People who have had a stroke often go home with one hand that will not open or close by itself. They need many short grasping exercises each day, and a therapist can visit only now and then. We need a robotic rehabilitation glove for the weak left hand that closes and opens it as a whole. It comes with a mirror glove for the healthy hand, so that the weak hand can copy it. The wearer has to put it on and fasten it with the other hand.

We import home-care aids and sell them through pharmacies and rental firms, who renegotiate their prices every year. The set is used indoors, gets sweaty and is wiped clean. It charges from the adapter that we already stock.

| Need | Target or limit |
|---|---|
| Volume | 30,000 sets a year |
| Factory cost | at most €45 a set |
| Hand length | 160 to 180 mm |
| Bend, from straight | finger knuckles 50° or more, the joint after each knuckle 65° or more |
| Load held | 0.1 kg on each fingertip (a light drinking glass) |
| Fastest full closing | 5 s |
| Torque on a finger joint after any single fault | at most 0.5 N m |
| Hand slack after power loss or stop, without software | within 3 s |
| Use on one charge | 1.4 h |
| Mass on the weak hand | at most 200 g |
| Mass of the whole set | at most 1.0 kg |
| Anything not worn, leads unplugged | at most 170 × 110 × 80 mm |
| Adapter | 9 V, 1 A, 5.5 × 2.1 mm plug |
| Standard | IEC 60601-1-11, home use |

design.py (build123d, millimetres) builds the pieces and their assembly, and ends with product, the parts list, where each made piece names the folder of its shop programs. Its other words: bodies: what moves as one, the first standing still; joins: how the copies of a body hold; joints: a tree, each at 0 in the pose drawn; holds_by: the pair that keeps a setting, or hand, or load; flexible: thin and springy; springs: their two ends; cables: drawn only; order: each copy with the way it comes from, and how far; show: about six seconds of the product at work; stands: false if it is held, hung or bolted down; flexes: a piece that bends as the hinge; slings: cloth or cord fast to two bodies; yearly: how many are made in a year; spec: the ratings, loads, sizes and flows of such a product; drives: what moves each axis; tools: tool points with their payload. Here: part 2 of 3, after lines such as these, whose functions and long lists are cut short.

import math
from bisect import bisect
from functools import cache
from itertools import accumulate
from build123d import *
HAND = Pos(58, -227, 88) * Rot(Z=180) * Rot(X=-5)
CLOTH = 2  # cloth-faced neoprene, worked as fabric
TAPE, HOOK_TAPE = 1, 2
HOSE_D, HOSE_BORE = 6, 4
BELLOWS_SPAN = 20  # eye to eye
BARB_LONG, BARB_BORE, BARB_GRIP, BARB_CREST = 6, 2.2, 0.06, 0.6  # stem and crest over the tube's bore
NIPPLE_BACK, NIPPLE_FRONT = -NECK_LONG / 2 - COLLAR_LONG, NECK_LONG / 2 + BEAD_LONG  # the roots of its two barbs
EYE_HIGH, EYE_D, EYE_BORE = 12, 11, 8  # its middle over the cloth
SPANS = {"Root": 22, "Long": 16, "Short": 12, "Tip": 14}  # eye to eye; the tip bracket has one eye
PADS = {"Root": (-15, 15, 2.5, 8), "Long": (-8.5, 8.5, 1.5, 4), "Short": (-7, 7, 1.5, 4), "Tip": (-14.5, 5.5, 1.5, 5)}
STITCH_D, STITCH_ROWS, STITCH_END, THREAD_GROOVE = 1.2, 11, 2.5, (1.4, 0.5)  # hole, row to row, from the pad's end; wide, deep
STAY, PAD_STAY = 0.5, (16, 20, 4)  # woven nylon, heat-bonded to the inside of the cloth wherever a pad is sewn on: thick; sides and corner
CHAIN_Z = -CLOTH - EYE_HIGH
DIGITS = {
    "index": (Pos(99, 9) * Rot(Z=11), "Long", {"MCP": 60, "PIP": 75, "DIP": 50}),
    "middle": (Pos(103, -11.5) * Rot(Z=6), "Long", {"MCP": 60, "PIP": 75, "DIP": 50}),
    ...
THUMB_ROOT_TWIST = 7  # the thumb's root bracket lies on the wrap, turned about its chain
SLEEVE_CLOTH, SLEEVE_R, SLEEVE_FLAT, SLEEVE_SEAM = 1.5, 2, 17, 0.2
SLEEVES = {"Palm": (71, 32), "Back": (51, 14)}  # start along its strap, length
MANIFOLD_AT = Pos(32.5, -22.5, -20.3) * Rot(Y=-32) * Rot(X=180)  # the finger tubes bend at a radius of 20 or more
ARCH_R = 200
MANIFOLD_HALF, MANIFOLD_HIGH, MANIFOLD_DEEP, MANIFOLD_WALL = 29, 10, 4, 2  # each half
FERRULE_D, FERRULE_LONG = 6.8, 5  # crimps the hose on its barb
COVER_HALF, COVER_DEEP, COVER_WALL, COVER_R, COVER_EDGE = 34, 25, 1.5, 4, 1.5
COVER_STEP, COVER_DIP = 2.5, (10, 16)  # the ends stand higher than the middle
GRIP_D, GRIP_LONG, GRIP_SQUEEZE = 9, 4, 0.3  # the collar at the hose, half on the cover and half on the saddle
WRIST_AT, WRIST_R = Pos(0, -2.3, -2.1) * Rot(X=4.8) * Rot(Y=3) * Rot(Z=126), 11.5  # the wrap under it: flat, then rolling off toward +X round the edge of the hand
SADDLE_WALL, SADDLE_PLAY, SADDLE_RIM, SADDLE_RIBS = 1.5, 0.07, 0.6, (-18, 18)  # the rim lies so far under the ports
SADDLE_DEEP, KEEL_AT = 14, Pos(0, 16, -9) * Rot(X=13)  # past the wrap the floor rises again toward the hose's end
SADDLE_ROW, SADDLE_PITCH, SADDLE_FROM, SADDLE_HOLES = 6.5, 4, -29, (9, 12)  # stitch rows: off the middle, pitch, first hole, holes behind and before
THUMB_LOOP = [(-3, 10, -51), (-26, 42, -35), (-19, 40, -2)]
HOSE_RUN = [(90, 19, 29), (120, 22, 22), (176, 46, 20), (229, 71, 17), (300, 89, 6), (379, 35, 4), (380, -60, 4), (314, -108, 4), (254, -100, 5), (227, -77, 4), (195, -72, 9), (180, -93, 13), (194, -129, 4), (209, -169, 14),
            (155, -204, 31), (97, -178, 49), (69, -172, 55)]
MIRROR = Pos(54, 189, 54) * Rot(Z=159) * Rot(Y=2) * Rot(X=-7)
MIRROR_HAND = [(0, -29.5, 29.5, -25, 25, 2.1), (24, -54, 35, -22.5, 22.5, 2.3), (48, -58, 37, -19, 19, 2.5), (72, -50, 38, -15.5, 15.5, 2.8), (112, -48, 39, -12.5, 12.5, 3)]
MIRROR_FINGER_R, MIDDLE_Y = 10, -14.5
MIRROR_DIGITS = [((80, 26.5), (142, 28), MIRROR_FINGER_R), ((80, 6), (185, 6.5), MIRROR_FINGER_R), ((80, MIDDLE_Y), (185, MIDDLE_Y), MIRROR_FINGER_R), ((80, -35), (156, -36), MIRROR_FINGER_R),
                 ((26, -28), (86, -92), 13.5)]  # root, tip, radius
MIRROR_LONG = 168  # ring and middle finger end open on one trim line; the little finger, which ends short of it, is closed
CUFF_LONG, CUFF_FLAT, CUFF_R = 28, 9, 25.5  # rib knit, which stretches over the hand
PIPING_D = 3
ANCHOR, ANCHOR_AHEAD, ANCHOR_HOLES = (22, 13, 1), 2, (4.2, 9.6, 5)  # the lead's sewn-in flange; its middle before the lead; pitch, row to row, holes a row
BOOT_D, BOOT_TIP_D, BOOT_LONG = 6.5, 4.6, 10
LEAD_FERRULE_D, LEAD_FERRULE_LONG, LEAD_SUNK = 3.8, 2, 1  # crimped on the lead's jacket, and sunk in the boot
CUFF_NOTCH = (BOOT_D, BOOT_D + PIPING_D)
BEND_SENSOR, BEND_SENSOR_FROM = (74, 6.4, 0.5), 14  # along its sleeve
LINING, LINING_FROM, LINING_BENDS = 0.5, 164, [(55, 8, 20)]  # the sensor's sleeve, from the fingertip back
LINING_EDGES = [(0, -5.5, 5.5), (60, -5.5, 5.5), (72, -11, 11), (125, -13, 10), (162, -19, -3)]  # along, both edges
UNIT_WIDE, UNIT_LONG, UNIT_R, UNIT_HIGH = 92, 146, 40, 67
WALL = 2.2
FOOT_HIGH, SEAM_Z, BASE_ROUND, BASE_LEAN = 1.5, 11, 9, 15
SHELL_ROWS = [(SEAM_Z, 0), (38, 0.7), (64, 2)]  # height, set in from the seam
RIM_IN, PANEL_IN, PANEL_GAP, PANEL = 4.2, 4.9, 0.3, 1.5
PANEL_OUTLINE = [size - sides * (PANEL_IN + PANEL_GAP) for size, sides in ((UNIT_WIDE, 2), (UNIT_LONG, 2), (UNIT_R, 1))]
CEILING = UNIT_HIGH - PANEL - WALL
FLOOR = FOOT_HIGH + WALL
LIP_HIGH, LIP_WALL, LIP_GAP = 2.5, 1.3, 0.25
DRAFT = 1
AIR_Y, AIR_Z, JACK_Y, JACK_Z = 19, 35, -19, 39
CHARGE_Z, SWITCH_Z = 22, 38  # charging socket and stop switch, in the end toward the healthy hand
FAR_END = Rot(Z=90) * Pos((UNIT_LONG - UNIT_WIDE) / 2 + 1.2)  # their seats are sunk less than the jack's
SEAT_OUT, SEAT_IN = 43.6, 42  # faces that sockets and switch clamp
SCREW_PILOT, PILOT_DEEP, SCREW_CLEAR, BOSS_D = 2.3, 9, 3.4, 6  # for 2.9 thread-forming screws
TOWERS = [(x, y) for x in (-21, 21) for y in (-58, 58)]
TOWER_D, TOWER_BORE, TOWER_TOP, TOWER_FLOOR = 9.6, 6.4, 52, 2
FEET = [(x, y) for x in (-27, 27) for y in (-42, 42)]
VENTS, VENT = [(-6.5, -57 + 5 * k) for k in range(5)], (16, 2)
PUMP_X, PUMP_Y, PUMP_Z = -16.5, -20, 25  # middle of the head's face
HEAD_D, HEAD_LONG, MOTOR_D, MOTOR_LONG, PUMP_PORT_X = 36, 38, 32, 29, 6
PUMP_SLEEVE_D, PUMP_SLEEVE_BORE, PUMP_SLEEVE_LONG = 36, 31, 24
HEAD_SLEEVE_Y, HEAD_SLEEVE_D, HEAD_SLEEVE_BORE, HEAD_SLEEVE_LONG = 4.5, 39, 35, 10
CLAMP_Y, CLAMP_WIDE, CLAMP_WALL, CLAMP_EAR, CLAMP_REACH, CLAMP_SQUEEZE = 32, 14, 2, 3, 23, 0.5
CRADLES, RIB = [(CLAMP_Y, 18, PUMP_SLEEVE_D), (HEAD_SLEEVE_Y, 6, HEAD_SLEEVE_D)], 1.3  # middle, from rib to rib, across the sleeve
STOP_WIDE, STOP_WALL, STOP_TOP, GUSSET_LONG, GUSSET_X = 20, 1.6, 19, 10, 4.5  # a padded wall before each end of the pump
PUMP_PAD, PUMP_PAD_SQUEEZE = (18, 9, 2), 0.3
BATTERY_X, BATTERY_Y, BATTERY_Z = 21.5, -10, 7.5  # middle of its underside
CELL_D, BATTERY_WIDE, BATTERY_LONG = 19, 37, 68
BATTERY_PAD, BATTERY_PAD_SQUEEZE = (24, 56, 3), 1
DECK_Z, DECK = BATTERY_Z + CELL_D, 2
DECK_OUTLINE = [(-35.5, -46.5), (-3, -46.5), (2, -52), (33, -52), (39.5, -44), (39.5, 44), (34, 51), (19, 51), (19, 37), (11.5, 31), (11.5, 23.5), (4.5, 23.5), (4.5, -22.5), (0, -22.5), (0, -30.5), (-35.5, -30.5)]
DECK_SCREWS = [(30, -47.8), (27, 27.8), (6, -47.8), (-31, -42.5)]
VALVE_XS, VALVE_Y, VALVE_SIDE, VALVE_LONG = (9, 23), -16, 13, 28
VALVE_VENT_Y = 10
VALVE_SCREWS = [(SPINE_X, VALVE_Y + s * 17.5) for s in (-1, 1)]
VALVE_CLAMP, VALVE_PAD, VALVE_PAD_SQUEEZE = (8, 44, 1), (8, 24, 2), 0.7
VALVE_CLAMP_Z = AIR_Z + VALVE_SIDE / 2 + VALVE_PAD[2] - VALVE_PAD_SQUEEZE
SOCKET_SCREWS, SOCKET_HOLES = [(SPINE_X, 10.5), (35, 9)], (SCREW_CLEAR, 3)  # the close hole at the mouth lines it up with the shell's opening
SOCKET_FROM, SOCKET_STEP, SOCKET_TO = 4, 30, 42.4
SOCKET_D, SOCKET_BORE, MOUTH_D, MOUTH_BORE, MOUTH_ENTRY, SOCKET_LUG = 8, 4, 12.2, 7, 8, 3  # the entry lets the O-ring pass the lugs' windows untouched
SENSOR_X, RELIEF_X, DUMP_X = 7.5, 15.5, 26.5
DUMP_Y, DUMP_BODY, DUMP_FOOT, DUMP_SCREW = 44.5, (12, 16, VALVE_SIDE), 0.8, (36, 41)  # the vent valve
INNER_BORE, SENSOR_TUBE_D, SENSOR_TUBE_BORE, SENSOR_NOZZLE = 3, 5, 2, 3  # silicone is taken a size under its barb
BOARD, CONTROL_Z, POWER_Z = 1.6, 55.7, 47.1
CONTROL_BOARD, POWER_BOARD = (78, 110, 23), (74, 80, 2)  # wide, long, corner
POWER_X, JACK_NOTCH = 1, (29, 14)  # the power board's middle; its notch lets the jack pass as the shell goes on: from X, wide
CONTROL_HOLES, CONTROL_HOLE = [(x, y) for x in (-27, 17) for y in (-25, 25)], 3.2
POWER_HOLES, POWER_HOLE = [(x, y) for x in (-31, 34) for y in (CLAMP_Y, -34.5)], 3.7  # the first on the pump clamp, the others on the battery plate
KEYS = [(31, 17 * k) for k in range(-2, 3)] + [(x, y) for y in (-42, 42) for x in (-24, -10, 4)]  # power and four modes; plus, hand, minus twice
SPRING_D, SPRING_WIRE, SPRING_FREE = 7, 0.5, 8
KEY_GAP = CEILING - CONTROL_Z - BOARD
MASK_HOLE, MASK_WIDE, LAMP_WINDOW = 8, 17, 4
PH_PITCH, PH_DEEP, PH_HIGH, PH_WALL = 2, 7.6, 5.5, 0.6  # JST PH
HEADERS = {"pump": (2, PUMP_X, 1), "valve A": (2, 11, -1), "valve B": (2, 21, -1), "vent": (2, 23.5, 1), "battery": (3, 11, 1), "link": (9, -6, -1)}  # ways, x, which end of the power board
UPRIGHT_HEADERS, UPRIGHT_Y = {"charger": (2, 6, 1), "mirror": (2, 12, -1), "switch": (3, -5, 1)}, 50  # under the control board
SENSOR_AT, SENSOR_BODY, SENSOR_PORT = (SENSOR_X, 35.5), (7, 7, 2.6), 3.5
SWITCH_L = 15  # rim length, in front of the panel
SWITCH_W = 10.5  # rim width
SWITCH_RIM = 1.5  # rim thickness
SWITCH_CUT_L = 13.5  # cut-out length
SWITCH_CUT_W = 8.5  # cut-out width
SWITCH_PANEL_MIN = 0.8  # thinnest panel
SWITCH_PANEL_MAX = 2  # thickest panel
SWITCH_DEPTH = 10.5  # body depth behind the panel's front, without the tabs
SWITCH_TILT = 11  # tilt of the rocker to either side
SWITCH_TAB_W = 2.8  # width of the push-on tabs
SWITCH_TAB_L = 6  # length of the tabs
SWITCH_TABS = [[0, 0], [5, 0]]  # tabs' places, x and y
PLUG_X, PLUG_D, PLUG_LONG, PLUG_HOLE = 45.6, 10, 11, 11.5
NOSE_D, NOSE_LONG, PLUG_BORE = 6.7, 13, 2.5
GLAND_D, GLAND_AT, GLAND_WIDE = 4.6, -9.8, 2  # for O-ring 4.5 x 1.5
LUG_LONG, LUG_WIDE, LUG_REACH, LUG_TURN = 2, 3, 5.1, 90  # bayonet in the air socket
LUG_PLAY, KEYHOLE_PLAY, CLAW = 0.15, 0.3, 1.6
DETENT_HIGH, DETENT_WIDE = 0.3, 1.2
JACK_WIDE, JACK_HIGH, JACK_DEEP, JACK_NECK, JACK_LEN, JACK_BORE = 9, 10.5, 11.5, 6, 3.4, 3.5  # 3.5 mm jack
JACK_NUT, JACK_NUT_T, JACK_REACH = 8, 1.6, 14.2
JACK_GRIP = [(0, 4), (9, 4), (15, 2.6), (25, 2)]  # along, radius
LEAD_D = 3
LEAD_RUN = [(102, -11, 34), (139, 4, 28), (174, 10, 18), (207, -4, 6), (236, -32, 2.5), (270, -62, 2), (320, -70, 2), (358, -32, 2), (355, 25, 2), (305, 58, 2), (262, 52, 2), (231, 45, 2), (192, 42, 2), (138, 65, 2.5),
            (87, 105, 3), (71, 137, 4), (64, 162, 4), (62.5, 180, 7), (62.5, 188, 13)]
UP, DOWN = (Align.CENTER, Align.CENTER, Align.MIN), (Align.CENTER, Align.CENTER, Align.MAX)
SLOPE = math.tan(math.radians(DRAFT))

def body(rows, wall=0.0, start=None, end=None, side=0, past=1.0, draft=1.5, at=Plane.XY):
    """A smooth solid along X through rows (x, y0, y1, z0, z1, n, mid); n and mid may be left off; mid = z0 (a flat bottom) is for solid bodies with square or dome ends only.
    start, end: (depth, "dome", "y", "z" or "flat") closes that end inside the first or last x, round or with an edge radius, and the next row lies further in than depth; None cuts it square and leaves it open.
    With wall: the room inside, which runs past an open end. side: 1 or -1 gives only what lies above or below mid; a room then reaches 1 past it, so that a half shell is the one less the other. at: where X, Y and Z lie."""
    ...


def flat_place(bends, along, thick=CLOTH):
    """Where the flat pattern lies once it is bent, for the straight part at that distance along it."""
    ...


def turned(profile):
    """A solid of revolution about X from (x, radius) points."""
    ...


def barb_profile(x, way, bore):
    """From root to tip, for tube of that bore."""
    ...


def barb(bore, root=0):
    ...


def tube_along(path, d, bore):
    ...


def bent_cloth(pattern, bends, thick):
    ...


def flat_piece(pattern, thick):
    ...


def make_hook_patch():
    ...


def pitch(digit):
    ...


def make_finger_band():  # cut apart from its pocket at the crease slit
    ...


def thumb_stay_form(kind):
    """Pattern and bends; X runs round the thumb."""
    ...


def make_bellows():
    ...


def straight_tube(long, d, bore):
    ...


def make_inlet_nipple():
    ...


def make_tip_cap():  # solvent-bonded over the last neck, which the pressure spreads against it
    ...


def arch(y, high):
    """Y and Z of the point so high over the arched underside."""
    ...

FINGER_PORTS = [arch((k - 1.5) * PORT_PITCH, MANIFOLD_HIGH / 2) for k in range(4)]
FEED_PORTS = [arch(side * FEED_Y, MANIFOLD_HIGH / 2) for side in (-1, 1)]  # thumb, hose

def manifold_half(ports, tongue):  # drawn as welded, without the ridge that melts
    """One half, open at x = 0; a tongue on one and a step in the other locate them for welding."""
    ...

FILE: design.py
def make_manifold_front():
    return manifold_half(FINGER_PORTS, False)


def make_manifold_rear():
    return manifold_half(FEED_PORTS, True)


def make_hose_ferrule():
    return straight_tube(FERRULE_LONG, FERRULE_D, HOSE_D - 0.1)


def cover_body(inset, low=-8):
    middle = MANIFOLD_HIGH + COVER_WALL - inset
    ends, edge = middle + COVER_STEP, COVER_HALF - inset
    with BuildPart() as solid:
        with BuildSketch(Plane.YZ) as profile:
            with BuildLine():
                ThreePointArc(arch(-COVER_DIP[0] - inset / 4, middle), arch(0, middle), arch(COVER_DIP[0] + inset / 4, middle))
                for s in (-1, 1):
                    top = ThreePointArc(arch(s * (COVER_DIP[1] + inset / 4), ends), arch(s * 22, ends), arch(s * (edge - 5 + inset / 2), ends))
                    Line(arch(s * (COVER_DIP[0] + inset / 4), middle), top @ 0)
                    Polyline(top @ 1, arch(s * (edge + 1), ends - 4 + inset / 3), (s * (edge + 1), low), (0, low))
            make_face()
            fillet(profile.vertices().filter_by_position(Axis.Y, 3, 20).filter_by(lambda v: abs(v.X) < edge), 8)
        extrude(amount=COVER_DEEP, both=True)
        with BuildSketch(Plane.XY.offset(low)):
            RectangleRounded(COVER_DEEP - 2 * inset, 2 * edge, COVER_R - inset)
        extrude(amount=24, taper=DRAFT, mode=Mode.INTERSECT)
    return solid.part


def under_arch(high=0):
    return Solid.make_cylinder(ARCH_R + high, 200, Plane((-100, 0, -ARCH_R), x_dir=(0, 0, -1), z_dir=(1, 0, 0)))


def cover_notches():
    """For the five tubes, and for the saddle's half of the hose collar."""
    with BuildPart() as notches:
        for way, ports in ((1, FINGER_PORTS), (-1, FEED_PORTS[:1])):
            with BuildSketch(Plane.YZ.offset(way * (COVER_DEEP / 2 - 3))):
                for y, z in ports:
                    with BuildLine():
                        r = HOSE_D / 2 + 0.3
                        ThreePointArc((y + r, z + 0.3), (y, z + r), (y - r, z + 0.3))
                        Polyline((y - r, z + 0.3), (y - r - 0.6, -7), (y + r + 0.6, -7), (y + r, z + 0.3))
                    make_face()
            extrude(amount=COVER_DEEP, dir=(way, 0, 0))
        with BuildSketch(Plane.YZ.offset(3 - COVER_DEEP / 2)):
            with Locations(FEED_PORTS[1]):
                Circle((HOSE_D - GRIP_SQUEEZE) / 2)
                Trapezoid(GRIP_D + 1.4, 10, 87, align=(Align.CENTER, Align.MAX))
        extrude(amount=-COVER_DEEP)
    return notches.part


def hose_grip(d, inset):
    """The collar, or its bore, from so far inside the cover's outline."""
    return Solid.make_cylinder(d / 2, GRIP_LONG + inset, Plane((-COVER_DEEP / 2 - GRIP_LONG, *FEED_PORTS[1]), (0, 1, 0), (1, 0, 0)))


def make_manifold_cover():  # solvent-bonded over the saddle's wall, on a lap of 4.4
    outside, room, notches = cover_body(0), cover_body(COVER_WALL), cover_notches()
    with BuildPart() as cover:
        add(outside)
        top = [edge for face in cover.faces() if face.normal_at().Z > 0.3 for edge in face.edges()]
        fillet([edge for edge in top if top.count(edge) == 1], COVER_EDGE)
        add(hose_grip(GRIP_D, COVER_WALL))
        add([room, under_arch(), *notches.solids()], mode=Mode.SUBTRACT)
    return cover.part


def wrist(grow):
    """The wrap under the manifold, grown by so much."""
    with BuildPart() as solid:
        with BuildSketch(Plane(WRIST_AT * Pos(WRIST_R + grow, 0, grow) * Rot(X=90))) as section:
            Rectangle(90, 60, align=Align.MAX)
            fillet(section.vertices().sort_by_distance((0, 0))[0], WRIST_R + grow)
        extrude(amount=70, both=True)
    return solid.part


def saddle_body(inset):
    """Its wall stands inside the cover, and leans in toward the keel."""
    side, under = COVER_WALL + SADDLE_PLAY + 12 * SLOPE + inset, wrist(inset)
    with BuildPart() as solid:
        with BuildSketch(Plane.XY.offset(MANIFOLD_HIGH / 2 + 1)):
            RectangleRounded(COVER_DEEP - 2 * side, 2 * (COVER_HALF - side), COVER_R - side)
        extrude(amount=-SADDLE_DEEP - MANIFOLD_HIGH / 2 - 1, taper=DRAFT * 0.6)
        split(bisect_by=Plane(KEEL_AT).offset(inset))
        add(under, mode=Mode.SUBTRACT)
    return solid.part


SADDLE_STITCHES = [(side * SADDLE_ROW, SADDLE_FROM + k * SADDLE_PITCH) for side, holes in zip((-1, 1), SADDLE_HOLES) for k in range(holes)]
SADDLE_STITCHES += [tuple(a + (b - a) * k / 4 for a, b in zip(SADDLE_STITCHES[SADDLE_HOLES[0] - 1], SADDLE_STITCHES[-1])) for k in range(1, 4)]  # across the hose's end


def make_manifold_saddle():  # its floor follows the wrap round the edge of the hand and is sewn on bare; its collar grips the hose and stops the ferrule, so no tug reaches the barb
    outside, room, manifold = saddle_body(0), saddle_body(SADDLE_WALL), under_arch()
    with BuildPart() as ribs:  # the manifold lies on them
        add([rib(0, y, 2 * MANIFOLD_DEEP, RIB, -SADDLE_DEEP, 0) for y in SADDLE_RIBS])
        add(manifold, mode=Mode.INTERSECT)
    with BuildPart() as saddle:
        add([outside, hose_grip(GRIP_D, COVER_WALL + SADDLE_WALL)])
        add(under_arch(MANIFOLD_HIGH / 2 - SADDLE_RIM), mode=Mode.INTERSECT)
        add([room - ribs.part, hose_grip(HOSE_D - GRIP_SQUEEZE, 2 * COVER_WALL + SADDLE_WALL)], mode=Mode.SUBTRACT)
        for way, ports in ((1, FINGER_PORTS), (-1, FEED_PORTS[:1])):
            with BuildSketch(Plane.YZ.offset(way * MANIFOLD_DEEP)):
                with Locations(*ports):
                    Circle(HOSE_D / 2 + 0.3)
            extrude(amount=way * COVER_DEEP, mode=Mode.SUBTRACT)
        with Locations(*SADDLE_STITCHES):
            Hole(STITCH_D / 2)
    return saddle.part


# ---------------------------------------------------------------- mirror glove
@cache
def mirror_hand(wall):
    """The whole hand, or with wall the last that the knit is shaped on."""
    with BuildPart() as hand:
        add(body([(x, z0, z1, -y1, -y0, n) for x, y0, y1, z0, z1, n in MIRROR_HAND], wall, end=(16, "dome"), draft=0, past=0.5, at=Plane((0, 0, 0), (1, 0, 0), (0, -1, 0))))
        for root, tip, r in MIRROR_DIGITS:
            way = Vector(tip) - Vector(root)
            with BuildSketch(Plane(root, x_dir=way, z_dir=way.normalized().cross(Vector(0, 0, 1)) + Vector(0, 0, 0.4))):
                with Locations((way.length / 2, 0)):
                    SlotCenterToCenter(way.length, 2 * (r - wall))
                split(bisect_by=Plane.XZ)
            revolve(axis=Axis(root, way))
    return hand.part


def mirror_half(align):
    outside, last = mirror_hand(0), mirror_hand(TAPE)
    with BuildPart() as half:
        add(outside)
        with Locations((MIRROR_LONG / 2 - 5, 0)):
            Box(MIRROR_LONG + 10, 240, 40, align=align, mode=Mode.INTERSECT)
        add(last, mode=Mode.SUBTRACT)
    return half.part


def make_mirror_glove_palm():
    return mirror_half(UP)


def make_mirror_glove_back():
    return mirror_half(DOWN)


def make_mirror_glove_cuff():  # the lead leaves by a notch in its seam
    with BuildPart() as cuff:
        with BuildSketch(Plane.YZ):
            SlotCenterToCenter(CUFF_FLAT, 2 * CUFF_R)
            SlotCenterToCenter(CUFF_FLAT, 2 * (CUFF_R - CLOTH), mode=Mode.SUBTRACT)
            Rectangle(SLEEVE_SEAM, 2 * CUFF_R, align=(Align.CENTER, Align.MAX), mode=Mode.SUBTRACT)
        extrude(amount=-CUFF_LONG)
        Box(2 * CUFF_NOTCH[1], CUFF_NOTCH[0], 2 * CUFF_R, align=DOWN, mode=Mode.SUBTRACT)
    return cuff.part


def make_lead_anchor():  # sewn inside the glove across the piped wrist seam; the lead is bonded in its boot, and the ferrule stops on the step
    long, wide, thick = ANCHOR
    with BuildPart() as anchor:
        with BuildSketch(Plane((ANCHOR_AHEAD, 0, 0))):
            RectangleRounded(long, wide, 3)
            with GridLocations(*ANCHOR_HOLES, 2):
                Circle(STITCH_D / 2, mode=Mode.SUBTRACT)
        extrude(amount=thick)
        Cone(BOOT_TIP_D / 2, BOOT_D / 2, BOOT_LONG, align=DOWN)
        with Locations((0, 0, thick)):
            CounterBoreHole(LEAD_D / 2 + 0.02, LEAD_FERRULE_D / 2 + 0.1, LEAD_SUNK + LEAD_FERRULE_LONG)
    return anchor.part


def make_lead_ferrule():
    return straight_tube(LEAD_FERRULE_LONG, LEAD_FERRULE_D, LEAD_D - 0.1)


def make_cuff_piping():  # lies in the seam between hand and cuff
    with BuildSketch(Plane.YZ) as outline:
        SlotCenterToCenter(CUFF_FLAT, 2 * CUFF_R + PIPING_D - 0.2)
    path = outline.sketch.wire()
    with BuildPart() as piping:
        with BuildSketch(Plane(path @ 0, z_dir=path % 0)):
            Circle(PIPING_D / 2)
        sweep(path=path)
    return piping.part


def lining_pattern():
    with BuildSketch() as pattern:
        Polygon(*[(x, y) for x, y, _ in LINING_EDGES], *[(x, y) for x, _, y in LINING_EDGES[::-1]], align=None)
    return pattern.sketch


def make_sensor_sleeve():  # sewn round its edge inside the back; it covers the wires, and the sensor slides in it, tacked at its root only
    return bent_cloth(lining_pattern(), LINING_BENDS, LINING)


def make_bend_sensor():
    long, wide, thick = BEND_SENSOR
    with BuildSketch() as film:
        with Locations((BEND_SENSOR_FROM + long / 2, 0)):
            Rectangle(long, wide)
    return bent_cloth(film.sketch, [(start, angle, radius - thick) for start, angle, radius in LINING_BENDS], thick)


# ---------------------------------------------------------------- pump unit: mouldings
def oval(rows, ruled=True):
    """A solid through the unit's outline, set in by so much at each height."""
    with BuildPart() as solid:
        for z, inset in rows:
            with BuildSketch(Plane.XY.offset(z)):
                RectangleRounded(UNIT_WIDE - 2 * inset, UNIT_LONG - 2 * inset, UNIT_R - inset)
        loft(ruled=ruled)
    return solid.part


def post(x, y, root, tip, d, draft=DRAFT):
    """A boss or core pin, d across at its tip."""
    long = abs(tip - root)
    return Solid.make_cone(d / 2, d / 2 + long * math.tan(math.radians(draft)), long, Plane((x, y, tip), z_dir=(0, 0, root - tip)))


def rib(x, y, wide, long, root, tip, draft=DRAFT / 2):
    """A rib or blade, wide x long at its tip."""
    more = 2 * abs(tip - root) * math.tan(math.radians(draft))
    return Solid.make_loft([Wire.make_rect(wide + g, long + g).moved(Pos(x, y, z)) for z, g in ((root, more), (tip, 0))], ruled=True)


def socket_core(seat, neck):
    return turned([(SEAT_IN, 0), (SEAT_IN, neck / 2 + 0.1), (SEAT_OUT, neck / 2 + 0.1), (SEAT_OUT, seat / 2), (70, seat / 2 + 1), (70, 0)])


def side_cores():
    """The openings for jack and hose plug."""
    plug_hole = turned([(SEAT_IN, 0), (SEAT_IN, PLUG_HOLE / 2), (70, PLUG_HOLE / 2 + 0.5), (70, 0)])
    return [socket_core(JACK_NUT + 0.6, JACK_NECK).moved(Pos(0, JACK_Y, JACK_Z)), plug_hole.moved(Pos(0, AIR_Y, AIR_Z))]


def end_cores():
    """The openings for charging socket and stop switch."""
    with BuildPart() as cut_out:
        with BuildSketch(Plane.YZ.offset(SEAT_OUT)):
            Rectangle(SWITCH_CUT_L + 0.2, SWITCH_CUT_W)
        extrude(amount=-WALL)
        with BuildSketch(Plane.YZ.offset(SEAT_OUT)):
            RectangleRounded(SWITCH_L + 0.8, SWITCH_W + 0.8, 1.2)
        extrude(amount=26, taper=-2)
    return [socket_core(11, 8).moved(FAR_END * Pos(0, 0, CHARGE_Z) * Rot(X=90)), cut_out.part.moved(FAR_END * Pos(0, 0, SWITCH_Z))]


def shell_room(more=0):
    return oval([(z if z < 60 else CEILING + more, inset + WALL - more) for z, inset in SHELL_ROWS], ruled=False)


def make_shell():
    skin, rim = oval(SHELL_ROWS, ruled=False), oval([SHELL_ROWS[-1], (UNIT_HIGH, RIM_IN)])
    recess, room, ports = oval([(UNIT_HIGH - PANEL, PANEL_IN), (UNIT_HIGH + 1, PANEL_IN - 0.05)]), shell_room(), side_cores() + end_cores()
    with BuildPart() as shell:
        add([skin, rim])
        add([recess, room], mode=Mode.SUBTRACT)
        for h, inner, outer in ((JACK_Z - 7, SEAT_IN, 43.9), (JACK_Z + 8, SEAT_IN, 43.5), (CEILING, SEAT_IN - 0.4, 42.8)):  # flat seats behind the jack and for the charging socket's nut
            with BuildSketch(Plane.XY.offset(h)):
                with Locations(((inner + outer) / 2, JACK_Y)):
                    Rectangle(outer - inner, 13 + 2 * SLOPE * (h - JACK_Z))
        loft(ruled=True)
        with Locations(FAR_END * Pos(SEAT_IN, 0, SWITCH_Z)):
            Box(1, 16, SWITCH_Z - CHARGE_Z + 7, align=(Align.MIN, Align.CENTER, Align.MAX))
        add(ports, mode=Mode.SUBTRACT)
        with Locations(*[(x, y, CEILING) for x, y in KEYS]):  # under the panel's symbols
            Cylinder(LAMP_WINDOW / 2, WALL, align=UP, mode=Mode.SUBTRACT)
        for places, tip in ((TOWERS, TOWER_TOP), (CONTROL_HOLES, CONTROL_Z + BOARD)):
            add([post(x, y, CEILING, tip, BOSS_D - 0.2) for x, y in places])
            add([post(x, y, tip, CEILING + 0.7, SCREW_PILOT - 0.05, 0.5) for x, y in places], mode=Mode.SUBTRACT)
    return shell.part


def base_body(inset):
    with BuildPart() as solid:
        with BuildSketch(Plane.XY.offset(SEAM_Z)):
            RectangleRounded(UNIT_WIDE - 2 * inset, UNIT_LONG - 2 * inset, UNIT_R - inset)
        extrude(amount=FOOT_HIGH + inset - SEAM_Z, taper=BASE_LEAN)
        fillet(solid.edges().group_by(Axis.Z)[0], BASE_ROUND - inset)
    return solid.part


def base_openings():
    """What is cored from below: screw wells, vents and the seats of the feet."""
    return ([post(x, y, 0, TOWER_TOP - TOWER_FLOOR, TOWER_BORE, 0.6) for x, y in TOWERS] + [post(x, y, TOWER_TOP - 3, TOWER_TOP, SCREW_CLEAR) for x, y in TOWERS]
            + [rib(x, y, *VENT, 0, FLOOR, 3) for x, y in VENTS] + [post(x, y, 0, FOOT_HIGH + 0.5, 10.4, 3) for x, y in FEET])


CLAMP_SCREWS = [(PUMP_X + s * CLAMP_REACH, CLAMP_Y) for s in (-1, 1)]
PAD_ROOM = PUMP_PAD[2] - PUMP_PAD_SQUEEZE
PUMP_STOPS = [Pos(PUMP_X, PUMP_Y - PAD_ROOM) * Rot(Z=180), Pos(PUMP_X, PUMP_Y + HEAD_LONG + MOTOR_LONG + PAD_ROOM)]


def pump_stop():
    """A wall with its face at y = 0 and two gussets behind it."""
    with BuildPart() as stop:
        add(rib(0, STOP_WALL / 2, STOP_WIDE, STOP_WALL, FOOT_HIGH, STOP_TOP))
        for x in (-GUSSET_X, GUSSET_X):
            for z, wide, long in ((FOOT_HIGH, RIB + 0.3, STOP_WALL + GUSSET_LONG), (STOP_TOP, RIB, STOP_WALL)):
                with BuildSketch(Plane.XY.offset(z)):
                    with Locations((x, STOP_WALL / 2)):
                        Rectangle(wide, long, align=(Align.CENTER, Align.MIN))
            loft(ruled=True)
    return stop.part


def make_base():
    outside, room, stop = base_body(0), base_body(WALL), pump_stop()
    lip = oval([(SEAM_Z, WALL + LIP_GAP), (SEAM_Z + LIP_HIGH, WALL + LIP_GAP + 0.15)])
    throat = oval([(FOOT_HIGH, WALL + LIP_GAP + LIP_WALL + 0.2), (SEAM_Z + LIP_HIGH + 1, WALL + LIP_GAP + LIP_WALL)])
    keep = base_body(WALL / 2) + oval([(SEAM_Z, WALL + 0.5), (UNIT_HIGH, WALL + 0.5)])
    with BuildPart() as inside:
        for y, apart, d in CRADLES:
            add([rib(PUMP_X, y + s * apart / 2, 28, RIB, FOOT_HIGH, 15) for s in (-1, 1)])
            with Locations((PUMP_X, y, PUMP_Z)):
                Cylinder(d / 2, apart + 4, rotation=(90, 0, 0), mode=Mode.SUBTRACT)
        with Locations(*PUMP_STOPS):
            add(stop)
        add([rib(BATTERY_X, BATTERY_Y + y, 26, RIB, FOOT_HIGH, BATTERY_Z - BATTERY_PAD[2] + BATTERY_PAD_SQUEEZE) for y in (-22, 0, 22)])
        add([rib(BATTERY_X - BATTERY_WIDE / 2 - 1, BATTERY_Y + y, RIB, 8, FOOT_HIGH, 16) for y in (-26, 26)])
        add([rib(x, y, RIB, CLAMP_WIDE, FOOT_HIGH, PUMP_Z - 2) for x, y in CLAMP_SCREWS])
        add([rib(BATTERY_X + BATTERY_WIDE / 2 + 2.8, BATTERY_Y + y, 5, RIB, FOOT_HIGH, 17) for y in (-22, 22)])
        add([post(x, y, FOOT_HIGH, TOWER_TOP, TOWER_D, 0.6) for x, y in TOWERS])
        for places, tip in ((CLAMP_SCREWS, PUMP_Z), ([*DECK_SCREWS, DUMP_SCREW], DECK_Z)):
            add([post(x, y, FOOT_HIGH, tip, BOSS_D - 0.2, 0.5) for x, y in places])
            add([post(x, y, tip, 9, SCREW_PILOT - 0.2, 0.5) for x, y in places], mode=Mode.SUBTRACT)
        add(keep, mode=Mode.INTERSECT)
    with BuildPart() as base:
        add([outside, lip - throat])
        add(room & throat, mode=Mode.SUBTRACT)
        add(inside.part)
        add(base_openings(), mode=Mode.SUBTRACT)
    return base.part


def make_touch_panel():
    with BuildPart() as panel:
        with BuildSketch():
            RectangleRounded(*PANEL_OUTLINE)
        extrude(amount=PANEL)
    return panel.part


def make_pump_sleeve():
    return straight_tube(PUMP_SLEEVE_LONG, PUMP_SLEEVE_D, PUMP_SLEEVE_BORE)


def make_head_sleeve():
    return straight_tube(HEAD_SLEEVE_LONG, HEAD_SLEEVE_D, HEAD_SLEEVE_BORE)


def make_pump_clamp():  # its post carries one corner of the power board
    post_x = POWER_HOLES[0][0] - PUMP_X
    with BuildPart() as clamp:
        with Locations((0, 0, -CLAMP_SQUEEZE)):
            Cylinder(PUMP_SLEEVE_D / 2 + CLAMP_WALL, 2 * CLAMP_WIDE, rotation=(90, 0, 0))
        add(post(post_x, 0, CLAMP_EAR, POWER_Z - PUMP_Z, BOSS_D - 0.2, 0.5))
        add(post(post_x, 0, POWER_Z - PUMP_Z, POWER_Z - PUMP_Z - PILOT_DEEP, SCREW_PILOT - 0.1, 0.5), mode=Mode.SUBTRACT)
        Box(4 * CLAMP_REACH, 2 * CLAMP_WIDE, CLAMP_EAR, align=UP)
        with Locations((0, 0, -CLAMP_SQUEEZE)):
            Cylinder(PUMP_SLEEVE_D / 2, 2 * CLAMP_WIDE, rotation=(90, 0, 0), mode=Mode.SUBTRACT)
        with BuildSketch():
            RectangleRounded(2 * CLAMP_REACH + 6.6, CLAMP_WIDE, 3)
        extrude(amount=PUMP_SLEEVE_D, taper=DRAFT, mode=Mode.INTERSECT)
        with GridLocations(2 * CLAMP_REACH, 0, 2, 1):
            Hole(SCREW_CLEAR / 2)
    return clamp.part


def post_cores():
    """The tall posts are cored from below, up to their pilot holes."""
    return [post(x, y, 0, top - DECK_Z - PILOT_DEEP, SCREW_CLEAR) for places, top in ((VALVE_SCREWS, VALVE_CLAMP_Z), (POWER_HOLES[1:], POWER_Z)) for x, y in places]


def make_battery_plate():  # holds the battery down and carries valves, air socket and power board; z = 0 is its underside
    with BuildPart() as plate:
        with BuildSketch() as outline:
            Polygon(*DECK_OUTLINE, align=None)
            fillet(outline.vertices(), 2)
            with Locations(*DECK_SCREWS, DUMP_SCREW):
                Circle(SCREW_CLEAR / 2, mode=Mode.SUBTRACT)
        extrude(amount=DECK)
        add([rib(x + s * (VALVE_SIDE / 2 + 0.85), VALVE_Y - 10.5, RIB, 6, DECK, DECK + 3) for x, s in zip(VALVE_XS, (-1, 1))])
        for places, tip in ((VALVE_SCREWS, VALVE_CLAMP_Z - DECK_Z), (SOCKET_SCREWS, AIR_Z - DECK_Z), (POWER_HOLES[1:], POWER_Z - DECK_Z)):
            add([post(x, y, DECK, tip, BOSS_D - 0.2) for x, y in places])
            add([post(x, y, tip, max(tip - PILOT_DEEP, 1.4), SCREW_PILOT - 0.1, 0.5) for x, y in places], mode=Mode.SUBTRACT)
        add(post_cores(), mode=Mode.SUBTRACT)
    return plate.part


def valve_clamp_pattern():
    with BuildSketch() as pattern:
        RectangleRounded(*VALVE_CLAMP[:2], 2)
        with Locations(*[(0, y - VALVE_Y) for _, y in VALVE_SCREWS]):
            Circle(SCREW_CLEAR / 2, mode=Mode.SUBTRACT)
    return pattern.sketch


def make_valve_clamp():
    return flat_piece(valve_clamp_pattern(), VALVE_CLAMP[2])


CLAW_X = SOCKET_TO - CLAW
WINDOW_X = CLAW_X - LUG_LONG - LUG_PLAY
WINDOW_HALF = LUG_REACH * math.sin(math.radians(LUG_TURN / 2 + 1) + math.asin(LUG_WIDE / 2 / LUG_REACH))


def socket_bore(to=SOCKET_TO):
    """Air way, sealing bore with its lead-in, and the keyhole for the lugs."""
    with BuildPart() as bore:
        add(turned([(SOCKET_FROM + 2, 0), (SOCKET_FROM + 2, SOCKET_BORE / 2), (SOCKET_STEP + 2, SOCKET_BORE / 2 + 0.3), (SOCKET_STEP + 2, MOUTH_BORE / 2), (WINDOW_X - 1.6, MOUTH_BORE / 2),
                    (WINDOW_X - 0.2, MOUTH_ENTRY / 2), (to + 1, MOUTH_ENTRY / 2), (to + 1, 0)]))
        with BuildSketch(Plane.YZ.offset(CLAW_X)):
            Rectangle(MOUTH_D + 2, LUG_WIDE + 2 * KEYHOLE_PLAY, rotation=90 + LUG_TURN / 2)
        extrude(amount=to + 1 - CLAW_X)
    return bore.part


def lug_window():
    """The lugs' room behind the upper claw. Its sides stop them at open and at locked, and the claw springs over a ridge between."""
    with BuildPart() as window:
        with BuildSketch():
            Polygon((WINDOW_X, -WINDOW_HALF), (CLAW_X, -WINDOW_HALF), (CLAW_X, 0), (CLAW_X - DETENT_HIGH, DETENT_WIDE / 2), (CLAW_X, DETENT_WIDE), (CLAW_X, WINDOW_HALF), (WINDOW_X, WINDOW_HALF), align=None)
        extrude(amount=MOUTH_D)
    return window.part


SOCKET_NOZZLE = SOCKET_D / 2 + 0.5
SOCKET_PORTS = [(Pos(x) * Rot(Z=-90), HOSE_BORE) for x in VALVE_XS] + [(Pos(x) * Rot(Z=90), bore) for x, bore in ((SENSOR_X, SENSOR_NOZZLE), (RELIEF_X, HOSE_BORE), (DUMP_X, HOSE_BORE))]


def nozzle_bore(tube_bore):
    tip, radius = SOCKET_NOZZLE + BARB_LONG, (BARB_BORE + tube_bore - HOSE_BORE) / 2
    return turned([(0.5, 0), (0.5, radius), (tip, radius + 0.1), (tip, 0)])


def make_air_socket():  # locks the hose plug, and joins it to valves A and B, the pressure sensor, the relief valve and the vent valve
    way_in, window = socket_bore(), lug_window()
    with BuildPart() as socket:
        add(turned([(SOCKET_FROM, 0), (SOCKET_FROM, SOCKET_D / 2), (SOCKET_STEP, SOCKET_D / 2), (SOCKET_STEP + 1, MOUTH_D / 2), (SOCKET_TO, MOUTH_D / 2), (SOCKET_TO, 0)]))
        with BuildSketch():
            for (x, y), hole in zip(SOCKET_SCREWS, SOCKET_HOLES):
                with Locations((x, y - AIR_Y)):
                    Circle(BOSS_D / 2 + 0.3)
                    Rectangle(BOSS_D + 0.6, AIR_Y - y, align=(Align.CENTER, Align.MIN))
                    Circle(hole / 2, mode=Mode.SUBTRACT)
        extrude(amount=SOCKET_LUG)
        add([barb(bore, 2).moved(place * Pos(SOCKET_NOZZLE)) for place, bore in SOCKET_PORTS])
        add([way_in, *[nozzle_bore(bore).moved(place) for place, bore in SOCKET_PORTS]], mode=Mode.SUBTRACT)
        for turn in (0, 180):
            add(window, rotation=(turn, 0, 0), mode=Mode.SUBTRACT)
    return socket.part


def plug_bore():
    """From the barb's tip to the nose's; the two core pins meet at the second point."""
    return [(PLUG_LONG + BARB_LONG, BARB_BORE / 2 + 0.08), (PLUG_LONG - 2, BARB_BORE / 2), (PLUG_LONG - 2, PLUG_BORE / 2 - 0.1), (-NOSE_LONG, PLUG_BORE / 2 + 0.1)]

def make_hose_plug():  # pushed in and turned a quarter clockwise, over the detent to its stop; turned back, it stops at the keyhole
    nose, a, b = NOSE_D / 2, GLAND_AT - GLAND_WIDE / 2, GLAND_AT + GLAND_WIDE / 2
    shoulder = SOCKET_TO + 0.5 - PLUG_X
    with BuildPart() as plug:
        with BuildSketch():
            Polygon((-NOSE_LONG, nose - 0.5), (0.6 - NOSE_LONG, nose), (a, nose), (a, GLAND_D / 2), (b, GLAND_D / 2), (b, nose), (shoulder, nose), (shoulder, PLUG_D / 2), (PLUG_LONG - 5, PLUG_D / 2),
                    (PLUG_LONG - 4, PLUG_D / 2 - 0.6), (PLUG_LONG - 0.5, PLUG_D / 2 - 0.7), (PLUG_LONG, PLUG_D / 2 - 1.2), *barb_profile(PLUG_LONG, 1, HOSE_BORE), *plug_bore(), align=None)
        revolve(axis=Axis.X)
        with BuildSketch(Plane.YZ.offset(CLAW_X - PLUG_X)):
            Circle(LUG_REACH)
            Rectangle(MOUTH_D, LUG_WIDE, mode=Mode.INTERSECT)
            Circle(GLAND_D / 2, mode=Mode.SUBTRACT)
        extrude(amount=-LUG_LONG)
    return plug.part


def mask_pattern():
    x, (x0, y0) = KEYS[0][0], KEYS[5]
    with BuildSketch() as pattern:
        with Locations(((x0 + x) / 2 - 0.75, 0)):
            RectangleRounded(x - x0 + MASK_WIDE - 1.5, MASK_WIDE - 2 * y0, 9)
        with Locations((x - MASK_WIDE / 2 - 40, 0)):
            RectangleRounded(80, -MASK_WIDE - 2 * y0, 3, mode=Mode.SUBTRACT)
        RectangleRounded(*CONTROL_BOARD, mode=Mode.INTERSECT)
        with Locations(*KEYS):
            Circle(MASK_HOLE / 2, mode=Mode.SUBTRACT)
    return pattern.sketch


def make_light_mask():
    return flat_piece(mask_pattern(), KEY_GAP)


def make_touch_spring():
    with BuildPart() as spring:
        Cylinder(SPRING_D / 2, KEY_GAP, align=UP)
        Hole(SPRING_D / 2 - SPRING_WIRE)
    return spring.part


def soft_pad(wide, long, thick):
    with BuildSketch() as pattern:
        RectangleRounded(wide, long, 2)
    return flat_piece(pattern.sketch, thick)


def make_battery_pad():
    return soft_pad(*BATTERY_PAD)


def make_valve_pad():
    return soft_pad(*VALVE_PAD)


def make_pump_pad():
    return soft_pad(*PUMP_PAD)


def control_outline():
    with BuildSketch() as outline:
        RectangleRounded(*CONTROL_BOARD)
        with Locations(*CONTROL_HOLES):
            Circle(CONTROL_HOLE / 2, mode=Mode.SUBTRACT)
    return outline.sketch


def power_outline():
    with BuildSketch() as outline:
        with Locations((POWER_X, 0)):
            RectangleRounded(*POWER_BOARD)
        with Locations((JACK_NOTCH[0], JACK_Y)):
            RectangleRounded(20, JACK_NOTCH[1], POWER_BOARD[2], align=(Align.MIN, Align.CENTER), mode=Mode.SUBTRACT)
        with Locations(*POWER_HOLES):
            Circle(POWER_HOLE / 2, mode=Mode.SUBTRACT)
    return outline.sketch


def make_control_board():
    return flat_piece(control_outline(), BOARD)


def make_power_board():
    return flat_piece(power_outline(), BOARD)


# ---------------------------------------------------------------- pump unit: bought parts
def nozzles(places):
    """Barbs for the inner tubes, and their bores."""
    return [barb(HOSE_BORE).moved(p) for p in places], [Solid.make_cylinder(BARB_BORE / 2, BARB_LONG + 4, Plane.YZ.offset(-4)).moved(p) for p in places]


def make_air_pump():  # the head's face is y = 0, the motor lies toward +Y
    barbs, bores = nozzles([Pos(s * PUMP_PORT_X, 0, AIR_Z - PUMP_Z) * Rot(Z=-90) for s in (-1, 1)])
    with BuildPart() as pump:
        with Locations(Rot(X=-90)):
            Cylinder(HEAD_D / 2, HEAD_LONG, align=UP)
            chamfer(pump.edges().filter_by(GeomType.CIRCLE), 1)
            Cylinder(MOTOR_D / 2, HEAD_LONG + MOTOR_LONG, align=UP)
            Cylinder(5, HEAD_LONG + MOTOR_LONG + 2, align=UP)
        with Locations(*[(s * 5, HEAD_LONG + MOTOR_LONG + 1.5, 11) for s in (-1, 1)]):
            Box(2.8, 3, 0.5)  # solder tags
        add(barbs)
        add(bores, mode=Mode.SUBTRACT)
    return pump.part


def make_solenoid_valve():  # pump port toward -Y, glove port toward +Y, room port toward +X
    barbs, bores = nozzles([Rot(Z=90 * s) * Pos(VALVE_LONG / 2) for s in (-1, 1)])
    with BuildPart() as valve:
        Box(VALVE_SIDE, VALVE_LONG, VALVE_SIDE)
        fillet(valve.edges().filter_by(Axis.Y), 1)
        add(barbs)
        with Locations(Pos(0, VALVE_VENT_Y) * Rot(Y=90)):
            Cylinder((HOSE_BORE + BARB_GRIP) / 2, VALVE_SIDE / 2 + 1.5, align=UP)
            with Locations((0, 0, VALVE_SIDE / 2 + 1.5)):
                Cone((HOSE_BORE + BARB_CREST) / 2, HOSE_BORE / 2 - 0.1, 2, align=UP)
                Cylinder(BARB_BORE / 2, 7, mode=Mode.SUBTRACT)
        add(bores, mode=Mode.SUBTRACT)
    return valve.part


def make_vent_valve():  # glove port toward -Y; it blows off through its other end
    barbs, bores = nozzles([Rot(Z=-90) * Pos(DUMP_BODY[1] / 2)])
    with BuildPart() as valve:
        Box(*DUMP_BODY)
        fillet(valve.edges().filter_by(Axis.Y).group_by(Axis.Z)[-1], 1)
        with BuildSketch(Plane.XY.offset(-DUMP_BODY[2] / 2)):
            with Locations((DUMP_SCREW[0] - DUMP_X, DUMP_SCREW[1] - DUMP_Y)):
                Circle(3.2)
                Rectangle(5, 6.4, align=(Align.MAX, Align.CENTER))
                Circle(SCREW_CLEAR / 2, mode=Mode.SUBTRACT)
        extrude(amount=DUMP_FOOT)
        add(barbs)
        add(bores, mode=Mode.SUBTRACT)
        with Locations(Pos(0, DUMP_BODY[1] / 2) * Rot(X=-90)):
            Hole(BARB_BORE / 2, 3)
    return valve.part


def make_switch_housing():
    with BuildPart() as housing:
        with Locations((0, 0, SWITCH_RIM / 2)):
            Box(SWITCH_L, SWITCH_W, SWITCH_RIM)
        fillet(housing.edges().filter_by(Axis.Z), 1)
        chamfer(housing.faces().sort_by(Axis.Z)[-1].edges(), 0.5)
        with Locations((0, 0, -SWITCH_DEPTH / 2)):
            Box(SWITCH_CUT_L - 0.3, SWITCH_CUT_W - 0.3, SWITCH_DEPTH)
        with BuildSketch(Plane.XZ):  # snap wedges at both ends; their slopes take every panel thickness
            end = SWITCH_CUT_L / 2 - 0.2
            Polygon((end, -SWITCH_PANEL_MIN), (end + 0.75, -SWITCH_PANEL_MAX - 0.4), (end, -SWITCH_DEPTH * 0.65), align=None)
            mirror(about=Plane.YZ)
        extrude(amount=SWITCH_CUT_W * 0.22, both=True)
        with Locations((0, 0, -2.5 - SWITCH_L / 10)):  # well for the rocker
            Box(SWITCH_CUT_L - 2.3, SWITCH_CUT_W - 1.7, SWITCH_L, align=(Align.CENTER, Align.CENTER, Align.MIN), mode=Mode.SUBTRACT)
        with Locations(Location((0, 0, SWITCH_RIM / 2), (90, 0, 0))):
            Cylinder(0.65, SWITCH_CUT_W - 0.8, mode=Mode.SUBTRACT)  # the rocker's pivots snap in here
        with Locations(*[(x, y, -SWITCH_DEPTH - SWITCH_TAB_L / 2) for x, y in SWITCH_TABS]):
            Box(0.8, SWITCH_TAB_W, SWITCH_TAB_L)
        with Locations(*[Location((x, y, -SWITCH_DEPTH - SWITCH_TAB_L * 0.6), (0, 90, 0)) for x, y in SWITCH_TABS]):
            Cylinder(SWITCH_TAB_W / 7, 2, mode=Mode.SUBTRACT)
    return housing.part


def make_switch_rocker():
    r, slope = SWITCH_CUT_L / 2 - 1.3, math.tan(math.radians(SWITCH_TILT))
    top = SWITCH_RIM / 2 + 0.3  # height of the V's bottom above the pivot
    with BuildPart() as level:
        with BuildSketch(Plane.XZ):
            Circle(r)
            Polygon((0, top), (r, top + r * slope), (r, -2), (-r, -2), (-r, top + r * slope), align=None, mode=Mode.INTERSECT)
        extrude(amount=SWITCH_CUT_W / 2 - 1, both=True)
        with Locations(Location((0, 0, 0), (90, 0, 0))):
            Cylinder(0.6, SWITCH_CUT_W - 0.9)
        with BuildSketch(Plane(Location((0.55 * r, 0, top + 0.55 * r * slope), (0, -SWITCH_TILT, 0)))):
            Rectangle(r * 0.4, 0.6)  # I: on
        extrude(amount=-0.2, mode=Mode.SUBTRACT)
        with BuildSketch(Plane(Location((-0.55 * r, 0, top + 0.55 * r * slope), (0, SWITCH_TILT, 0)))):
            Circle(r * 0.2)  # O: off
            Circle(r * 0.2 - 0.5, mode=Mode.SUBTRACT)
        extrude(amount=-0.2, mode=Mode.SUBTRACT)
    with BuildPart() as rocker:
        with Locations(Location((0, 0, SWITCH_RIM / 2), (0, -SWITCH_TILT, 0))):
            add(level.part)
    return rocker.part


def make_silencer():
    with BuildPart() as silencer:
        Cylinder(4, 9, align=UP)
        Cylinder(HOSE_BORE / 2, 7, align=UP, mode=Mode.SUBTRACT)
    return silencer.part


def make_relief_valve():
    barbs, bores = nozzles([Rot(Z=180)])
    with BuildPart() as valve:
        add([turned([(0, 0), (0, 4.5), (12, 4.5), (12, 1), (9, 1), (9, 0)]), *barbs])
        add(bores, mode=Mode.SUBTRACT)
    return valve.part


def make_battery_pack():
    with BuildPart() as pack:
        with BuildSketch(Plane.XZ):
            with Locations((0, CELL_D / 2)):
                SlotOverall(BATTERY_WIDE, CELL_D)
        extrude(amount=BATTERY_LONG / 2, both=True)
    return pack.part


def make_pressure_sensor():
    with BuildPart() as sensor:
        Box(*SENSOR_BODY, align=DOWN)
        Cylinder((SENSOR_NOZZLE + BARB_GRIP) / 2, SENSOR_BODY[2] + SENSOR_PORT, align=DOWN)
        with Locations((0, 0, -1)):
            Cylinder(0.6, 10, align=DOWN, mode=Mode.SUBTRACT)
    return sensor.part


def header(ways):  # its mouth is at y = 0 and faces +Y; the slot in its roof keys the plug
    wide = (ways + 2) * PH_PITCH
    with BuildPart() as socket:
        Box(wide, PH_DEEP, PH_HIGH, align=(Align.CENTER, Align.MAX, Align.MIN))
        with Locations((0, 0, PH_WALL)):
            Box(wide - PH_PITCH, 10, PH_HIGH - 2 * PH_WALL, align=UP, mode=Mode.SUBTRACT)
            Box(PH_PITCH, 10, PH_HIGH, align=UP, mode=Mode.SUBTRACT)
    return socket.part


def lead_plug(ways):
    with BuildPart() as plug:
        with Locations((0, -1.5, PH_WALL)):
            Box((ways + 1) * PH_PITCH + 0.04, 7, PH_HIGH - 2 * PH_WALL, align=UP)
            Box(PH_PITCH, 7, PH_HIGH - PH_WALL, align=UP)
    return plug.part


def make_two_way_header():
    return header(2)


def make_three_way_header():
    return header(3)


def make_nine_way_header():
    return header(9)


def make_upright_two_way_header():  # soldered on its back
    return header(2)


def make_upright_three_way_header():
    return header(3)


def make_two_way_plug():
    return lead_plug(2)


def make_three_way_plug():
    return lead_plug(3)


def make_nine_way_plug():
    return lead_plug(9)


def silicone_tube(path, d=HOSE_D, bore=INNER_BORE, nozzle=HOSE_BORE, grips=(BARB_LONG, BARB_LONG)):
    """As it sits, with both ends stretched over their nozzles."""
    plain, swollen = tube_along(path, d, bore), math.sqrt(d * d - bore * bore + nozzle * nozzle) / 2
    ends = [Plane(path @ t, z_dir=path % t * way).location * Rot(Y=-90) for t, way in ((0, 1), (1, -1))]
    with BuildPart() as tube:
        add(plain)
        for end, long in zip(ends, grips):
            with Locations(end):
                add(turned([(0, d / 2 - 0.3), (0, swollen), (long - 1.5, swollen), (long - 0.1, d / 2 - 0.3)]))
                add(turned([(0, 0), (0, nozzle / 2), (long - 0.02, nozzle / 2), (long - 0.02, 0)]), mode=Mode.SUBTRACT)
    return tube.part


def pump_tube(port, valve, turn, radius):
    with BuildLine() as path:
        FilletPolyline((port, PUMP_Y, AIR_Z), (port, turn, AIR_Z), (valve, turn, AIR_Z), (valve, VALVE_Y - VALVE_LONG / 2, AIR_Z), radius=radius)
    return silicone_tube(path.wire())


def make_pressure_tube():
    return pump_tube(PUMP_X + PUMP_PORT_X, VALVE_XS[0], -45.5, 9.5)


def make_suction_tube():
    return pump_tube(PUMP_X - PUMP_PORT_X, VALVE_XS[1], -52, 15)


def make_sensor_tube():  # its thick wall takes the short bend without closing
    top = POWER_Z - SENSOR_BODY[2]
    with BuildLine() as path:
        FilletPolyline((SENSOR_X, AIR_Y + SOCKET_NOZZLE, AIR_Z), (*SENSOR_AT, AIR_Z), (*SENSOR_AT, top), radius=top - SENSOR_PORT - AIR_Z)
    return silicone_tube(path.wire(), SENSOR_TUBE_D, SENSOR_TUBE_BORE, SENSOR_NOZZLE, (BARB_LONG, SENSOR_PORT))


def make_vent_tube():
    return silicone_tube(Edge.make_line((0, 0), (0, DUMP_Y - DUMP_BODY[1] / 2 - AIR_Y - SOCKET_NOZZLE)))


VALVE_TUBE_LONG = AIR_Y - SOCKET_NOZZLE - VALVE_Y - VALVE_LONG / 2


def make_valve_tube():
    return silicone_tube(Edge.make_line((-VALVE_TUBE_LONG / 2, 0), (VALVE_TUBE_LONG / 2, 0)))


def make_jack_socket():  # z = 0 bears on the inside of the wall
    with BuildPart() as socket:
        Box(JACK_WIDE, JACK_HIGH, JACK_DEEP, align=DOWN)
        chamfer(socket.edges().filter_by(Axis.Z), 0.5)
        Cylinder(JACK_NECK / 2, JACK_LEN, align=UP)
        with Locations(*[(s * 2, -JACK_HIGH / 2 - 1.5, 2 - JACK_DEEP) for s in (-1, 1)]):
            Box(1.2, 3, 0.4)  # solder tags
        with Locations((0, 0, JACK_LEN)):
            Cylinder(JACK_BORE / 2, JACK_REACH, align=DOWN, mode=Mode.SUBTRACT)
    return socket.part


def nut(flats, high, thread):
    with BuildPart() as part:
        with BuildSketch():
            RegularPolygon(flats / 2, 6, major_radius=False)
            Circle(thread / 2, mode=Mode.SUBTRACT)
        extrude(amount=high)
    return part.part


def make_jack_nut():
    with BuildPart() as ring:
        Cylinder(JACK_NUT / 2, JACK_NUT_T, align=UP)
        Hole(JACK_NECK / 2)
        with Locations((0, 0, JACK_NUT_T)):
            Box(JACK_NUT + 1, 1, 0.6, align=DOWN, mode=Mode.SUBTRACT)  # for the slotted key
    return ring.part


def make_jack_plug():  # x = 0 is its shoulder
    with BuildPart() as plug:
        add(turned([(0.2 - JACK_REACH, 0), (0.2 - JACK_REACH, 1), (1.2 - JACK_REACH, JACK_BORE / 2 + 0.01), (0, JACK_BORE / 2 + 0.01), *JACK_GRIP, (JACK_GRIP[-1][0], 0)]))
        for k in range(3):  # ribs of the strain relief
            with Locations(Pos(17.5 + 3 * k) * Rot(Y=90)):
                Cylinder(3.1 - 0.15 * k, 1.6)
    return plug.part


def make_charging_socket():  # 5.5 x 2.1 barrel
    with BuildPart() as socket:
        Cylinder(5, 2, align=UP)
        Cylinder(4, 8, align=DOWN)
        Cylinder(3.25, 13, align=DOWN)
        with Locations((0, 0, 2)):
            Cylinder(2.85, 11, align=DOWN, mode=Mode.SUBTRACT)
        Cylinder(1, 10, align=DOWN)
    return socket.part


def make_charging_nut():
    return nut(13, 4, 8)


def tapping_screw(long):
    with BuildPart() as screw:
        with BuildSketch(Plane.XZ):
            Polygon((0, -long), (0.3, -long), (1.45, 2.3 - long), (1.45, 0), (2.75, 0), (2.75, 1.4), (1.8, 2.4), (0, 2.4), align=None)
        revolve(axis=Axis.Z)
        with Locations(Pos(0, 0, 2.4), Pos(0, 0, 2.4) * Rot(Z=90)):
            Box(3, 0.7, 1.3, align=DOWN, mode=Mode.SUBTRACT)
    return screw.part


def make_screw():
    return tapping_screw(9.5)


def make_board_screw():
    return tapping_screw(6.5)


def make_foot():
    with BuildPart() as foot:
        Cone(4.2, 5, 2, align=DOWN)
    return foot.part


def make_o_ring():
    with BuildPart() as ring:
        Torus(3, 0.75)
    return ring.part


# ---------------------------------------------------------------- hoses and lead
ROOT_EYE = -BELLOWS_SPAN / 2 - SPANS["Root"]
PLUG_AT, JACK_PLUG_AT = Pos(PLUG_X, AIR_Y, AIR_Z), Pos(SEAT_IN + JACK_LEN, JACK_Y, JACK_Z)
ANCHOR_AT = MIRROR * Pos(BOOT_D / 2 - CUFF_NOTCH[1], 0, CLOTH - CUFF_R)
LEAD_END = ANCHOR_AT * Pos(0, 0, ANCHOR[2] - LEAD_SUNK) * Rot(Y=90)


def slack_path(start, end, through, straight=BARB_LONG):
    """A smooth way between two straight ends; each place has its X along the way out."""
    a, b = Plane(start), Plane(end)
    first, last = Edge.make_line(a.origin, a.origin + a.x_dir * BARB_LONG), Edge.make_line(b.origin + b.x_dir * straight, b.origin)
    run = Edge.make_spline([first @ 1, *map(Vector, through), last @ 0], [a.x_dir, -b.x_dir], scale=False)
    count = len(through) + 1
    return Wire([first, *(run.trim(k / count, (k + 1) / count) for k in range(count)), last])


def hose_between(start, end, through=(), straight=BARB_LONG):
    return tube_along(slack_path(start, end, through, straight), HOSE_D, HOSE_BORE)


def nipple_barb(digit):
    return DIGITS[digit][0] * Pos(ROOT_EYE + NIPPLE_BACK, 0, CHAIN_Z) * Rot(Z=180)


def feed_barb(k):
    return MANIFOLD_AT * Pos(-MANIFOLD_DEEP, *FEED_PORTS[k]) * Rot(Z=180)


def branch_tube(digit):
    return hose_between(MANIFOLD_AT * Pos(MANIFOLD_DEEP, *FINGER_PORTS[list(DIGITS).index(digit)]), nipple_barb(digit))


def make_index_tube():
    return branch_tube("index")


def make_middle_tube():
    return branch_tube("middle")


def make_ring_tube():
    return branch_tube("ring")


def make_little_tube():
    return branch_tube("little")


def make_thumb_tube():
    return hose_between(feed_barb(0), nipple_barb("thumb"), THUMB_LOOP)


def make_air_hose():
    return hose_between(PLUG_AT * Pos(PLUG_LONG), HAND * feed_barb(1), HOSE_RUN, COVER_DEEP / 2 + GRIP_LONG - MANIFOLD_DEEP)


def make_sensor_lead():
    path = slack_path(JACK_PLUG_AT * Pos(JACK_GRIP[-1][0]), LEAD_END, LEAD_RUN, BOOT_LONG)
    with BuildPart() as lead:
        with BuildSketch(Plane(path @ 0, z_dir=path % 0)):
            Circle(LEAD_D / 2)
        sweep(path=path)
    return lead.part


# ---------------------------------------------------------------- places
# One row a joint: digit, its number on the digit, name, range, frame
JOINTS = [(d, k, f"{d} {name}", reach, HAND * frame * Pos(k * pitch(d))) for d, (frame, _, joints) in DIGITS.items() for k, (name, reach) in enumerate(joints.items())]
LAST = {d: frame for d, _, _, _, frame in JOINTS}


def link(digit, k):
    """The body beyond a digit's k-th joint."""
    return "hand" if k < 0 else f"{digit} {'distal' if k == len(DIGITS[digit][2]) - 1 else ('proximal', 'intermediate')[k]}"


def bracket_place(frame, x, twist=0):
    return frame * Pos(x, 0, CHAIN_Z) * Rot(X=180 + twist) * Pos(0, 0, -EYE_HIGH)


# One row a bracket: digit, the joint before it, kind, place
BRACKETS = [(d, -1, "Root", bracket_place(frame, ROOT_EYE + SPANS["Root"] / 2, THUMB_ROOT_TWIST * (d == "thumb"))) for d, k, _, _, frame in JOINTS if k == 0]
BRACKETS += [(d, k, kind, bracket_place(frame, (BELLOWS_SPAN + SPANS[kind]) / 2)) for d, k, _, _, frame in JOINTS for kind in ["Tip" if frame is LAST[d] else DIGITS[d][1]]]
POCKET_OF = {"index": "Long", "middle": "Long", "ring": "Ring", "little": "Little"}
UNDER = Pos(0, 0, -CLOTH)
JACK_AT, CHARGE_AT = Pos(SEAT_IN, JACK_Y, JACK_Z) * Rot(Y=90) * Rot(Z=-90), FAR_END * Pos(SEAT_OUT, 0, CHARGE_Z) * Rot(Y=90)
SWITCH_AT = FAR_END * Pos(SEAT_OUT, 0, SWITCH_Z) * Rot(Y=90) * Rot(Z=90)
HEADER_AT = {name: (ways, Pos(x, end * POWER_BOARD[1] / 2, POWER_Z + BOARD) * Rot(Z=90 - 90 * end) * Pos(0, -1)) for name, (ways, x, end) in HEADERS.items()}
HEADER_AT["keys"] = (HEADERS["link"][0], Pos(HEADERS["link"][1], 1 - CONTROL_BOARD[1] / 2, CONTROL_Z) * Rot(X=180))
HEADER_AT |= {name: (ways, Pos(x, end * UPRIGHT_Y - PH_HIGH / 2, CONTROL_Z - PH_DEEP) * Rot(X=-90)) for name, (ways, x, end) in UPRIGHT_HEADERS.items()}


def headers(ways, upright=(False, True)):
    return [place for name, (n, place) in HEADER_AT.items() if n == ways and (name in UPRIGHT_HEADERS) in upright]


def brackets(kind):
    return [place for _, _, k, place in BRACKETS if k == kind]


def stay_places(thumb):
    """Under each pad past the knuckles, on the fingers or on the thumb; at a tip the stay lies lengthwise."""
    return [place * Pos(sum(PADS[kind][:2]) / 2) * Rot(Z=90 * (thumb or kind == "Tip")) for d, _, kind, place in BRACKETS if kind != "Root" and (d == "thumb") == thumb]


def stay_crown(kind):
    """Puts the middle of a thumb stay's outside at the origin."""
    (start, angle, radius), = thumb_stay_form(kind)[1]
    return Pos(0, 0, -radius - STAY) * Rot(Y=-angle / 2) * Pos(-start, 0, radius)


def sleeve_place(strap, bends, name):
    start = SLEEVES[name][0]
    return HAND * strap * flat_place(bends, start) * Pos(start)


LINING_AT = MIRROR * Pos(LINING_FROM, MIDDLE_Y, -math.sqrt((MIRROR_FINGER_R - TAPE) ** 2 - LINING_EDGES[0][2] ** 2)) * Rot(Z=180)
IN_LINING = LINING_AT * flat_place(LINING_BENDS, LINING_FROM, LINING) * Pos(0, 0, -BEND_SENSOR[2])


if __name__ == "__main__":
    bellows, nipple, cap, band, hooks = make_bellows(), make_inlet_nipple(), make_tip_cap(), make_finger_band(), make_hook_patch()
